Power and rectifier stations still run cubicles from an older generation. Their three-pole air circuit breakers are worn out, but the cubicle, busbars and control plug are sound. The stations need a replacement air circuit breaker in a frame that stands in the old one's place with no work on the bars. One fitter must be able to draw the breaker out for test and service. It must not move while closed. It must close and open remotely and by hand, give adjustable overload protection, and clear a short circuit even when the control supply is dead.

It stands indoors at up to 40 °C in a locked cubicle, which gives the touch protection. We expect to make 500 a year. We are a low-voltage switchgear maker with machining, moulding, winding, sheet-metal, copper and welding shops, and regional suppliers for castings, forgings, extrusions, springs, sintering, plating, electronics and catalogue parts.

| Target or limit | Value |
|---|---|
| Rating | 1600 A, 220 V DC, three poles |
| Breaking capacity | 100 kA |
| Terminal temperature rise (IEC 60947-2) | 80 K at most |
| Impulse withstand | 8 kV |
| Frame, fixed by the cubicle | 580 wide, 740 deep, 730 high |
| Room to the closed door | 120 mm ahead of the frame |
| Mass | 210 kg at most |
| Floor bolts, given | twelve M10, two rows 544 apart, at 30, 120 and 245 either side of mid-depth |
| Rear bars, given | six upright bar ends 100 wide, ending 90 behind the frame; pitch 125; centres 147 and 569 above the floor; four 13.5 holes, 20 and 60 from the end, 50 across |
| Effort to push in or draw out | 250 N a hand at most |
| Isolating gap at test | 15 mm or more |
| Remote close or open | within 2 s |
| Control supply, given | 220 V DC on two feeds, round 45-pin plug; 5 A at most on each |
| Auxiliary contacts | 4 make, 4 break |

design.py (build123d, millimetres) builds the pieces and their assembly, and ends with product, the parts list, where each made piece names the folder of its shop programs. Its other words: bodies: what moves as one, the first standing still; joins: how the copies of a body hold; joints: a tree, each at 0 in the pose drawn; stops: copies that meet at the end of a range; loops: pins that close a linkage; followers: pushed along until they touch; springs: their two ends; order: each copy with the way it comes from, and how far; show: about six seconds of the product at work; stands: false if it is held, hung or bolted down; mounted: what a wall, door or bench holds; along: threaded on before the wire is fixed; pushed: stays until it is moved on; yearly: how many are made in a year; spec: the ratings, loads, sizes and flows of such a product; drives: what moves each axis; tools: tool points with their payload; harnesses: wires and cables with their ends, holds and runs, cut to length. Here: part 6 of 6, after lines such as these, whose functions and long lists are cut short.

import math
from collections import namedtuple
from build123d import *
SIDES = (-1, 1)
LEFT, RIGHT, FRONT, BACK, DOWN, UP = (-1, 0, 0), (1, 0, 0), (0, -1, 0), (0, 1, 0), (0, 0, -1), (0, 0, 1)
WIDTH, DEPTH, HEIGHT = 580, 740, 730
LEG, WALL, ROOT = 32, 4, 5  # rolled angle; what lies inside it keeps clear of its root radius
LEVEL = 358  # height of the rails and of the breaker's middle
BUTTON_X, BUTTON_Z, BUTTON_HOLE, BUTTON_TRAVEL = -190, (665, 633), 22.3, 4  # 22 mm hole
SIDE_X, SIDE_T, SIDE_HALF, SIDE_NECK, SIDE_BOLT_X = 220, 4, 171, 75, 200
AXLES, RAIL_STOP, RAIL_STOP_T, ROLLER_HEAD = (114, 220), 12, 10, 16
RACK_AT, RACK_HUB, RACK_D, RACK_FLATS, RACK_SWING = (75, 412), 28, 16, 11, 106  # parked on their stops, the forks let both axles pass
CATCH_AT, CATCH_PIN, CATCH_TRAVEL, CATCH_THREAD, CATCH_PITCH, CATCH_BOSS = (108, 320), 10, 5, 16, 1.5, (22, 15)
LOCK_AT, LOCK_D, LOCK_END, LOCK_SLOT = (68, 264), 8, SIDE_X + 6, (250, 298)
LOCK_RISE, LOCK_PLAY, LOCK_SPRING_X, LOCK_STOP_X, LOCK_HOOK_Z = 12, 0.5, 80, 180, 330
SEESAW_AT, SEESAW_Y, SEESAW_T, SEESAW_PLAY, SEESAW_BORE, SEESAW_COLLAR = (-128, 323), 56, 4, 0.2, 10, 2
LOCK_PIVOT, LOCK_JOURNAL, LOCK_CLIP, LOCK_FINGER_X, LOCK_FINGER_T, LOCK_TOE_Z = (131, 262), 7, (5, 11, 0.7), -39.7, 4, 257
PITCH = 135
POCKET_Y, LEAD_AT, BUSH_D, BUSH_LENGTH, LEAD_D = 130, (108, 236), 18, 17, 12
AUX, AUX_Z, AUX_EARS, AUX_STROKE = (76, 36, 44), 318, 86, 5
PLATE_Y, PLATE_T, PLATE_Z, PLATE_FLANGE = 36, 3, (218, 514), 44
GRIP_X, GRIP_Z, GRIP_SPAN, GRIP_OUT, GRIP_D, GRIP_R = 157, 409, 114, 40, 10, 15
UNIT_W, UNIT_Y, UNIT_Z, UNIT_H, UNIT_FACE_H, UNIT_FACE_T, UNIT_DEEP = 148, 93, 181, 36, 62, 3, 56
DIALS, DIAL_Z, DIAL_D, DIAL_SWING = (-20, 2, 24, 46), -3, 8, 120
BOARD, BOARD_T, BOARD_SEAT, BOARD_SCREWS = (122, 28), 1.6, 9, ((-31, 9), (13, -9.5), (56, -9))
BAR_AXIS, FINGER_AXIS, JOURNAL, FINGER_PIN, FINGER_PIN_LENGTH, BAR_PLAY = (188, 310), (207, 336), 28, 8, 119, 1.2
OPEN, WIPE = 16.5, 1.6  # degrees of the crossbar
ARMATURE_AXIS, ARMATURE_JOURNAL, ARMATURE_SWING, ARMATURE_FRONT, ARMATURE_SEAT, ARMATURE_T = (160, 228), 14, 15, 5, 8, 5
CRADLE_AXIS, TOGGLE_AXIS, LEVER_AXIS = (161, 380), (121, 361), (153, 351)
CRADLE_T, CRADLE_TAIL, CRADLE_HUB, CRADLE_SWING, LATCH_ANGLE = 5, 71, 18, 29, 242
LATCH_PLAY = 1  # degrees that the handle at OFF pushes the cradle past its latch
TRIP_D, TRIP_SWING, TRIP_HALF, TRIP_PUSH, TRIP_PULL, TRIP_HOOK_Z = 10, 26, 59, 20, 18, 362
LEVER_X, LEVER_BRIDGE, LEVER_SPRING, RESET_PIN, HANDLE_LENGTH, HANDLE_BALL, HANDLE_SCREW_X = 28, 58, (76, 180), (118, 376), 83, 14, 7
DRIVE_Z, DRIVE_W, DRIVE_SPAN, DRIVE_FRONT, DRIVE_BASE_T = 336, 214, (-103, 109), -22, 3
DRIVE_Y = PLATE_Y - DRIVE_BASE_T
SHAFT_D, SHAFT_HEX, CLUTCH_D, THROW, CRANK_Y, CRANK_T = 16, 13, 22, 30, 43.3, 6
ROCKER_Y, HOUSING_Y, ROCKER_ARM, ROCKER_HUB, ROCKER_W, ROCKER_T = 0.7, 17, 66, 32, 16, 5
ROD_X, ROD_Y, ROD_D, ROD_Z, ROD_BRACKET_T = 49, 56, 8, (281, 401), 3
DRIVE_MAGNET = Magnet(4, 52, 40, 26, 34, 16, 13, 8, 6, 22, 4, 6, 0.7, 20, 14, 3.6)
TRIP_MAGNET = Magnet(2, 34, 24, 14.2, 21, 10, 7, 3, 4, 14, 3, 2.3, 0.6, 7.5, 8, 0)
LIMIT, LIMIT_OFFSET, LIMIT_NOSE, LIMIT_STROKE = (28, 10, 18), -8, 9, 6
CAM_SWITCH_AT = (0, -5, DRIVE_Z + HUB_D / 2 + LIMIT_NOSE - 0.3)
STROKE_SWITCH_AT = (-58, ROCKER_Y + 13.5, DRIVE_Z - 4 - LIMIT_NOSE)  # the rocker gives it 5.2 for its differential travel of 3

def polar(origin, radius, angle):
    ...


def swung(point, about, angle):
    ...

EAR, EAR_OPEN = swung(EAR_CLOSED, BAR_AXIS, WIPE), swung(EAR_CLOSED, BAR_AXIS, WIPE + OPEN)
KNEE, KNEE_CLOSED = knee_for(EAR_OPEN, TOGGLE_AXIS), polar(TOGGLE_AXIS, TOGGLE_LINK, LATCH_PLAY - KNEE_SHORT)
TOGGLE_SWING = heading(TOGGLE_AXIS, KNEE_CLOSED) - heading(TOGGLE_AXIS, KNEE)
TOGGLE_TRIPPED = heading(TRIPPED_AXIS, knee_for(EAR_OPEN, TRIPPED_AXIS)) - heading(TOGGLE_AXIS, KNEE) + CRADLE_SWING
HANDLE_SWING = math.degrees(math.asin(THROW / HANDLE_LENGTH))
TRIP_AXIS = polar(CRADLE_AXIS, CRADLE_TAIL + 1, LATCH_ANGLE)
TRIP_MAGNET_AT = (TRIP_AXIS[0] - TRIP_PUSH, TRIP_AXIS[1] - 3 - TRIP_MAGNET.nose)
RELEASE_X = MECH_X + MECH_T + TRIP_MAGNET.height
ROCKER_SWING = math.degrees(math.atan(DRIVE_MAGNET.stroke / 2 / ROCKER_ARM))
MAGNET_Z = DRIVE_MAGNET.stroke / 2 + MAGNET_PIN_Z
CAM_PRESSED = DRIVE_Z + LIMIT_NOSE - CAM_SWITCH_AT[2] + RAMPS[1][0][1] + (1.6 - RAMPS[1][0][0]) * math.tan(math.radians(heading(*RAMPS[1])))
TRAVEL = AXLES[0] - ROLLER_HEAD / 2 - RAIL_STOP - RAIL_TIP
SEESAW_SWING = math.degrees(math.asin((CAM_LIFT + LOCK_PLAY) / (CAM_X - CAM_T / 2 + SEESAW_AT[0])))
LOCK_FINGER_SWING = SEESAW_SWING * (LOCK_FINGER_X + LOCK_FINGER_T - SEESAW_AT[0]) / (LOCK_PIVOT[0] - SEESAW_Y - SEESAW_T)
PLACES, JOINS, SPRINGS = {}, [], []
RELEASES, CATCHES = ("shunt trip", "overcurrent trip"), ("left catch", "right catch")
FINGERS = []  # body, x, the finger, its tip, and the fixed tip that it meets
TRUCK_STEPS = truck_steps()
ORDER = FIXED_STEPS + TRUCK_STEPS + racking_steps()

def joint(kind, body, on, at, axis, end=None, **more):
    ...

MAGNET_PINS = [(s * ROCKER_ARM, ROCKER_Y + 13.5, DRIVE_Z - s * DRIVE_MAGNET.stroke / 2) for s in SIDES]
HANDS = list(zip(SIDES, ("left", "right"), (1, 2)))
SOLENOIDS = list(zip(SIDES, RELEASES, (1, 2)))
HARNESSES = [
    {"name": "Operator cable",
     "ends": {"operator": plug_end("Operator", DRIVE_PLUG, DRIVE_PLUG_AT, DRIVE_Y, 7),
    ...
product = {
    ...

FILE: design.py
    "joints": [
        joint("slide", "truck", "frame", (0, AXLES[0], LEVEL), FRONT, TRAVEL, after=dict.fromkeys(CATCHES, CATCH_TRAVEL)),
        *[joint("slide", body, "frame", (s * SIDE_X, *CATCH_AT), (s, 0, 0), CATCH_TRAVEL) for s, body in zip(SIDES, CATCHES)],
        *[joint("hinge", f"{hand} racking lever", "frame", (s * SIDE_X, *RACK_AT), LEFT, RACK_SWING, holds_by=[f"Racking wave washer-{n}", f"Racking hub-{n}"]) for s, hand, n in HANDS],
        joint("turn-slide", "interlock", "truck", (0, *LOCK_AT), UP, about=RIGHT, range={"slide": [0, LOCK_RISE]}),
        joint("hinge", "interlock lever", "truck", (SEESAW_AT[0], SEESAW_Y, SEESAW_AT[1]), BACK, SEESAW_SWING),
        joint("hinge", "interlock finger", "truck", (LOCK_FINGER_X, *LOCK_PIVOT), RIGHT, LOCK_FINGER_SWING),
        joint("hinge", "crank", "truck", (0, HOUSING_Y + 13, DRIVE_Z), FRONT),
        joint("slide", "slider", "truck", (0, ROD_Y, DRIVE_Z - THROW), UP, 2 * THROW),
        joint("hinge", "handle", "truck", (0, *LEVER_AXIS), LEFT, 2 * HANDLE_SWING),
        *[joint("slide", f"{hand} magnet", "truck", (s * ROCKER_ARM, DRIVE_Y - DRIVE_MAGNET.height, DRIVE_Z - s * MAGNET_Z), (0, 0, s), DRIVE_MAGNET.stroke) for s, hand, n in HANDS],
        joint("hinge", "rocker", "truck", (0, ROCKER_Y + 8, DRIVE_Z), FRONT, 2 * ROCKER_SWING),
        *[joint("slide", body, "truck", (s * RELEASE_X, *TRIP_MAGNET_AT), UP, TRIP_MAGNET.stroke) for s, body, n in SOLENOIDS],
        joint("hinge", "armatures", "truck", (0, *ARMATURE_AXIS), LEFT, ARMATURE_SWING, after={"overcurrent trip": TRIP_MAGNET.stroke}),
        joint("hinge", "trip bar", "truck", (0, *TRIP_AXIS), LEFT, TRIP_SWING),
        joint("hinge", "cradle", "truck", (0, *CRADLE_AXIS), LEFT, CRADLE_SWING, after={"crank": 180, "shunt trip": TRIP_MAGNET.stroke, "crossbar": 0}),
        joint("hinge", "toggle", "cradle", (0, *TOGGLE_AXIS), RIGHT, TOGGLE_SWING, after={"crank": 180, "cradle": LATCH_PLAY}),
        joint("hinge", "lower links", "toggle", (0, *KNEE), LEFT),
        joint("hinge", "crossbar", "truck", (0, *BAR_AXIS), LEFT, range=[-0.3, OPEN + WIPE + 0.3]),  # open, its fingers lie on rubber buffers
        *[joint("hinge", body, "crossbar", (x, *swung(FINGER_AXIS, BAR_AXIS, OPEN)), RIGHT, 5.5) for body, x, *_ in FINGERS],
        joint("slide", "cam switch", "truck", CAM_SWITCH_AT, UP, range=[-CAM_PRESSED, LIMIT_STROKE - CAM_PRESSED]),
        joint("slide", "stroke switch", "truck", STROKE_SWITCH_AT, DOWN, LIMIT_STROKE),
        *[joint("hinge", f"dial {n}", "truck", (x, UNIT_Y + BOARD_SEAT - 2, UNIT_Z + DIAL_Z), BACK, range=[-DIAL_SWING, DIAL_SWING], holds_by=[f"Setting trimmer-{n}", f"Trimmer rotor-{n}"])
          for n, x in enumerate(DIALS, 1)],
        joint("slide", "auxiliary plunger", "truck", (-PITCH, POCKET_Y, AUX_Z), BACK, AUX_STROKE),
        *[joint("slide", body, "frame", (BUTTON_X, WALL - 11, z), BACK, BUTTON_TRAVEL) for body, z in zip(("off button", "on button"), BUTTON_Z)],
    ],
    "stops": [
        {"joint": "truck", "at": 0, "between": ["Roller-2", "Rail-1"]}, {"joint": "truck", "at": TRAVEL, "between": ["Roller screw-1", "Rail stop-1"]},
        *[{"joint": f"{hand} racking lever", "at": RACK_SWING, "between": [f"Racking fork-{n}", f"Fork stop-{n}"]} for s, hand, n in HANDS],
        {"joint": "armatures", "at": 0, "between": ["Armature bar-1", "Case cover-1"]}, {"joint": "armatures", "at": ARMATURE_SWING, "between": ["Armature bar-1", "Release plunger-2"]},
        {"joint": "interlock.slide", "at": LOCK_RISE, "between": ["Interlock rod-1", "Interlock stud-3"]},
        {"joint": "interlock lever", "at": 0, "between": ["Interlock lever-1", "Front plate-1"]},
        {"joint": "cradle", "at": CRADLE_SWING, "between": ["Cradle-1", "Reset pin-1"]},
        {"joint": "toggle", "at": TOGGLE_SWING, "between": ["Knee pin-1", "Cradle-1"]},
    ],
    "loops": [
        {"between": ["slider", "crank"], "type": "slot", "at": [0, ROD_Y - 2, DRIVE_Z - THROW], "axis": BACK, "along": RIGHT},
        {"between": ["slider", "handle"], "type": "slot", "at": [0, *polar(LEVER_AXIS, HANDLE_LENGTH, 180 + HANDLE_SWING)], "axis": RIGHT, "along": BACK},
        *[{"between": ["rocker", f"{hand} magnet"], "type": "slot", "at": MAGNET_PINS[n - 1], "axis": BACK, "along": [ROCKER_ARM, 0, -DRIVE_MAGNET.stroke / 2]} for s, hand, n in HANDS],
        {"between": ["lower links", "crossbar"], "at": [0, *EAR_OPEN], "axis": RIGHT},
    ],
    "followers": [
        *[{"joint": f"{hand} racking lever", "between": [f"Racking fork-{n}", f"Axle boss-{2 * n - 1}"], "pushed": True} for s, hand, n in HANDS],
        {"joint": "interlock.slide", "between": ["Interlock rod-1", "Interlock tappet-1", "Interlock tappet-2"], "toward": 1},
        {"joint": "interlock lever", "between": ["Interlock lever-1", "Interlock cam-1"], "toward": -1},
        {"joint": "interlock finger", "between": ["Interlock finger-1", "Interlock lever-1"], "toward": -1},
        {"joint": "trip bar", "between": ["Trip lever-1", "Interlock finger-1", "Release push rod-1", "Release push rod-2"], "toward": -1},
        {"joint": "cam switch", "between": ["Cam switch plunger-1", "Knob-1"], "toward": -1},
        {"joint": "stroke switch", "between": ["Stroke switch plunger-1", "Rocker-1"], "toward": -1},
        {"joint": "auxiliary plunger", "between": ["Auxiliary plunger-1", "Crossbar-1"], "toward": 1},
        *[{"joint": body, "between": [tip, fixed], "toward": -1} for body, x, finger, tip, fixed in FINGERS],
    ],
    "springs": SPRINGS,
    "drives": [
        *[{"joint": f"{hand} magnet", "by": [f"Magnet coil-{n}", f"Magnet plunger-{n}"], "rated": 120, "peak": 180, "speed": 500, "brake": False} for s, hand, n in HANDS],
        *[{"joint": body, "by": [f"Release coil-{n}", f"Release plunger-{n}"], "rated": 35, "peak": 60, "speed": 600, "brake": False} for s, body, n in SOLENOIDS],
    ],
    "harnesses": HARNESSES,
    "order": ORDER,
    "show": [
        {"move": {"on button": BUTTON_TRAVEL, "left magnet": DRIVE_MAGNET.stroke, "crank": 2 * ROCKER_SWING}, "seconds": 0.3},
        {"move": {"left magnet": 0, "crank": 180}, "seconds": 0.9},
        {"move": {"toggle": TOGGLE_SWING, "cradle": LATCH_PLAY, "on button": 0}, "seconds": 0.3},
        {"move": {"off button": BUTTON_TRAVEL, "shunt trip": TRIP_MAGNET.stroke}, "seconds": 0.4},
        {"move": {"cradle": CRADLE_SWING, "toggle": TOGGLE_TRIPPED}, "seconds": 0.3},
        {"move": {"crank": 300, "cradle": 0, "toggle": 0}, "seconds": 0.7}, {"move": {"crank": 360, "off button": 0, "shunt trip": 0, **dict.fromkeys(CATCHES, CATCH_TRAVEL)}, "seconds": 0.3},
        {"move": {"truck": TRAVEL}, "seconds": 1.3}, {"move": {"truck": 0}, "seconds": 1.3}, {"move": dict.fromkeys(CATCHES, 0), "seconds": 0.2},
    ],
    "stands": False,
    "mounted": ["Left bottom stringer-1", "Right bottom stringer-1"],
    "spec": {"grams": 189000,
             "size": [WIDTH, None, HEIGHT], "volts": 220, "amps": 1600, "hz": 0, "ka": 100, "bil_kv": 8, "watts_lost": 450, "cooling": "AN", "ip": "IP00",
             "mates": [["Outer terminal-1", "bar end 100"], ["Middle terminal-1", "bar end 100"], ["Control panel-1", "22 mm hole"], ["Button barrel-1", "22 mm device"]],
             "loads": [{"joint": "left racking lever", "newton_metres": 50}, {"on": "Pull handle-1", "newtons": 250, "way": FRONT, "at": [-GRIP_X, PLATE_Y - GRIP_OUT, GRIP_Z]}],
             "work": [{"drive": "crank", "by": "motor", "out": "slider", "travel": 2 * THROW, "newtons": 250, "rated": 14500},  # both magnets, less their springs
                      {"drive": "toggle", "by": "spring", "out": "crossbar", "travel": OPEN}],
             "swap": {"pull": FRONT, "grip": "Pull handle-1", "release": "left catch", "live": False, "tools": True}},
}
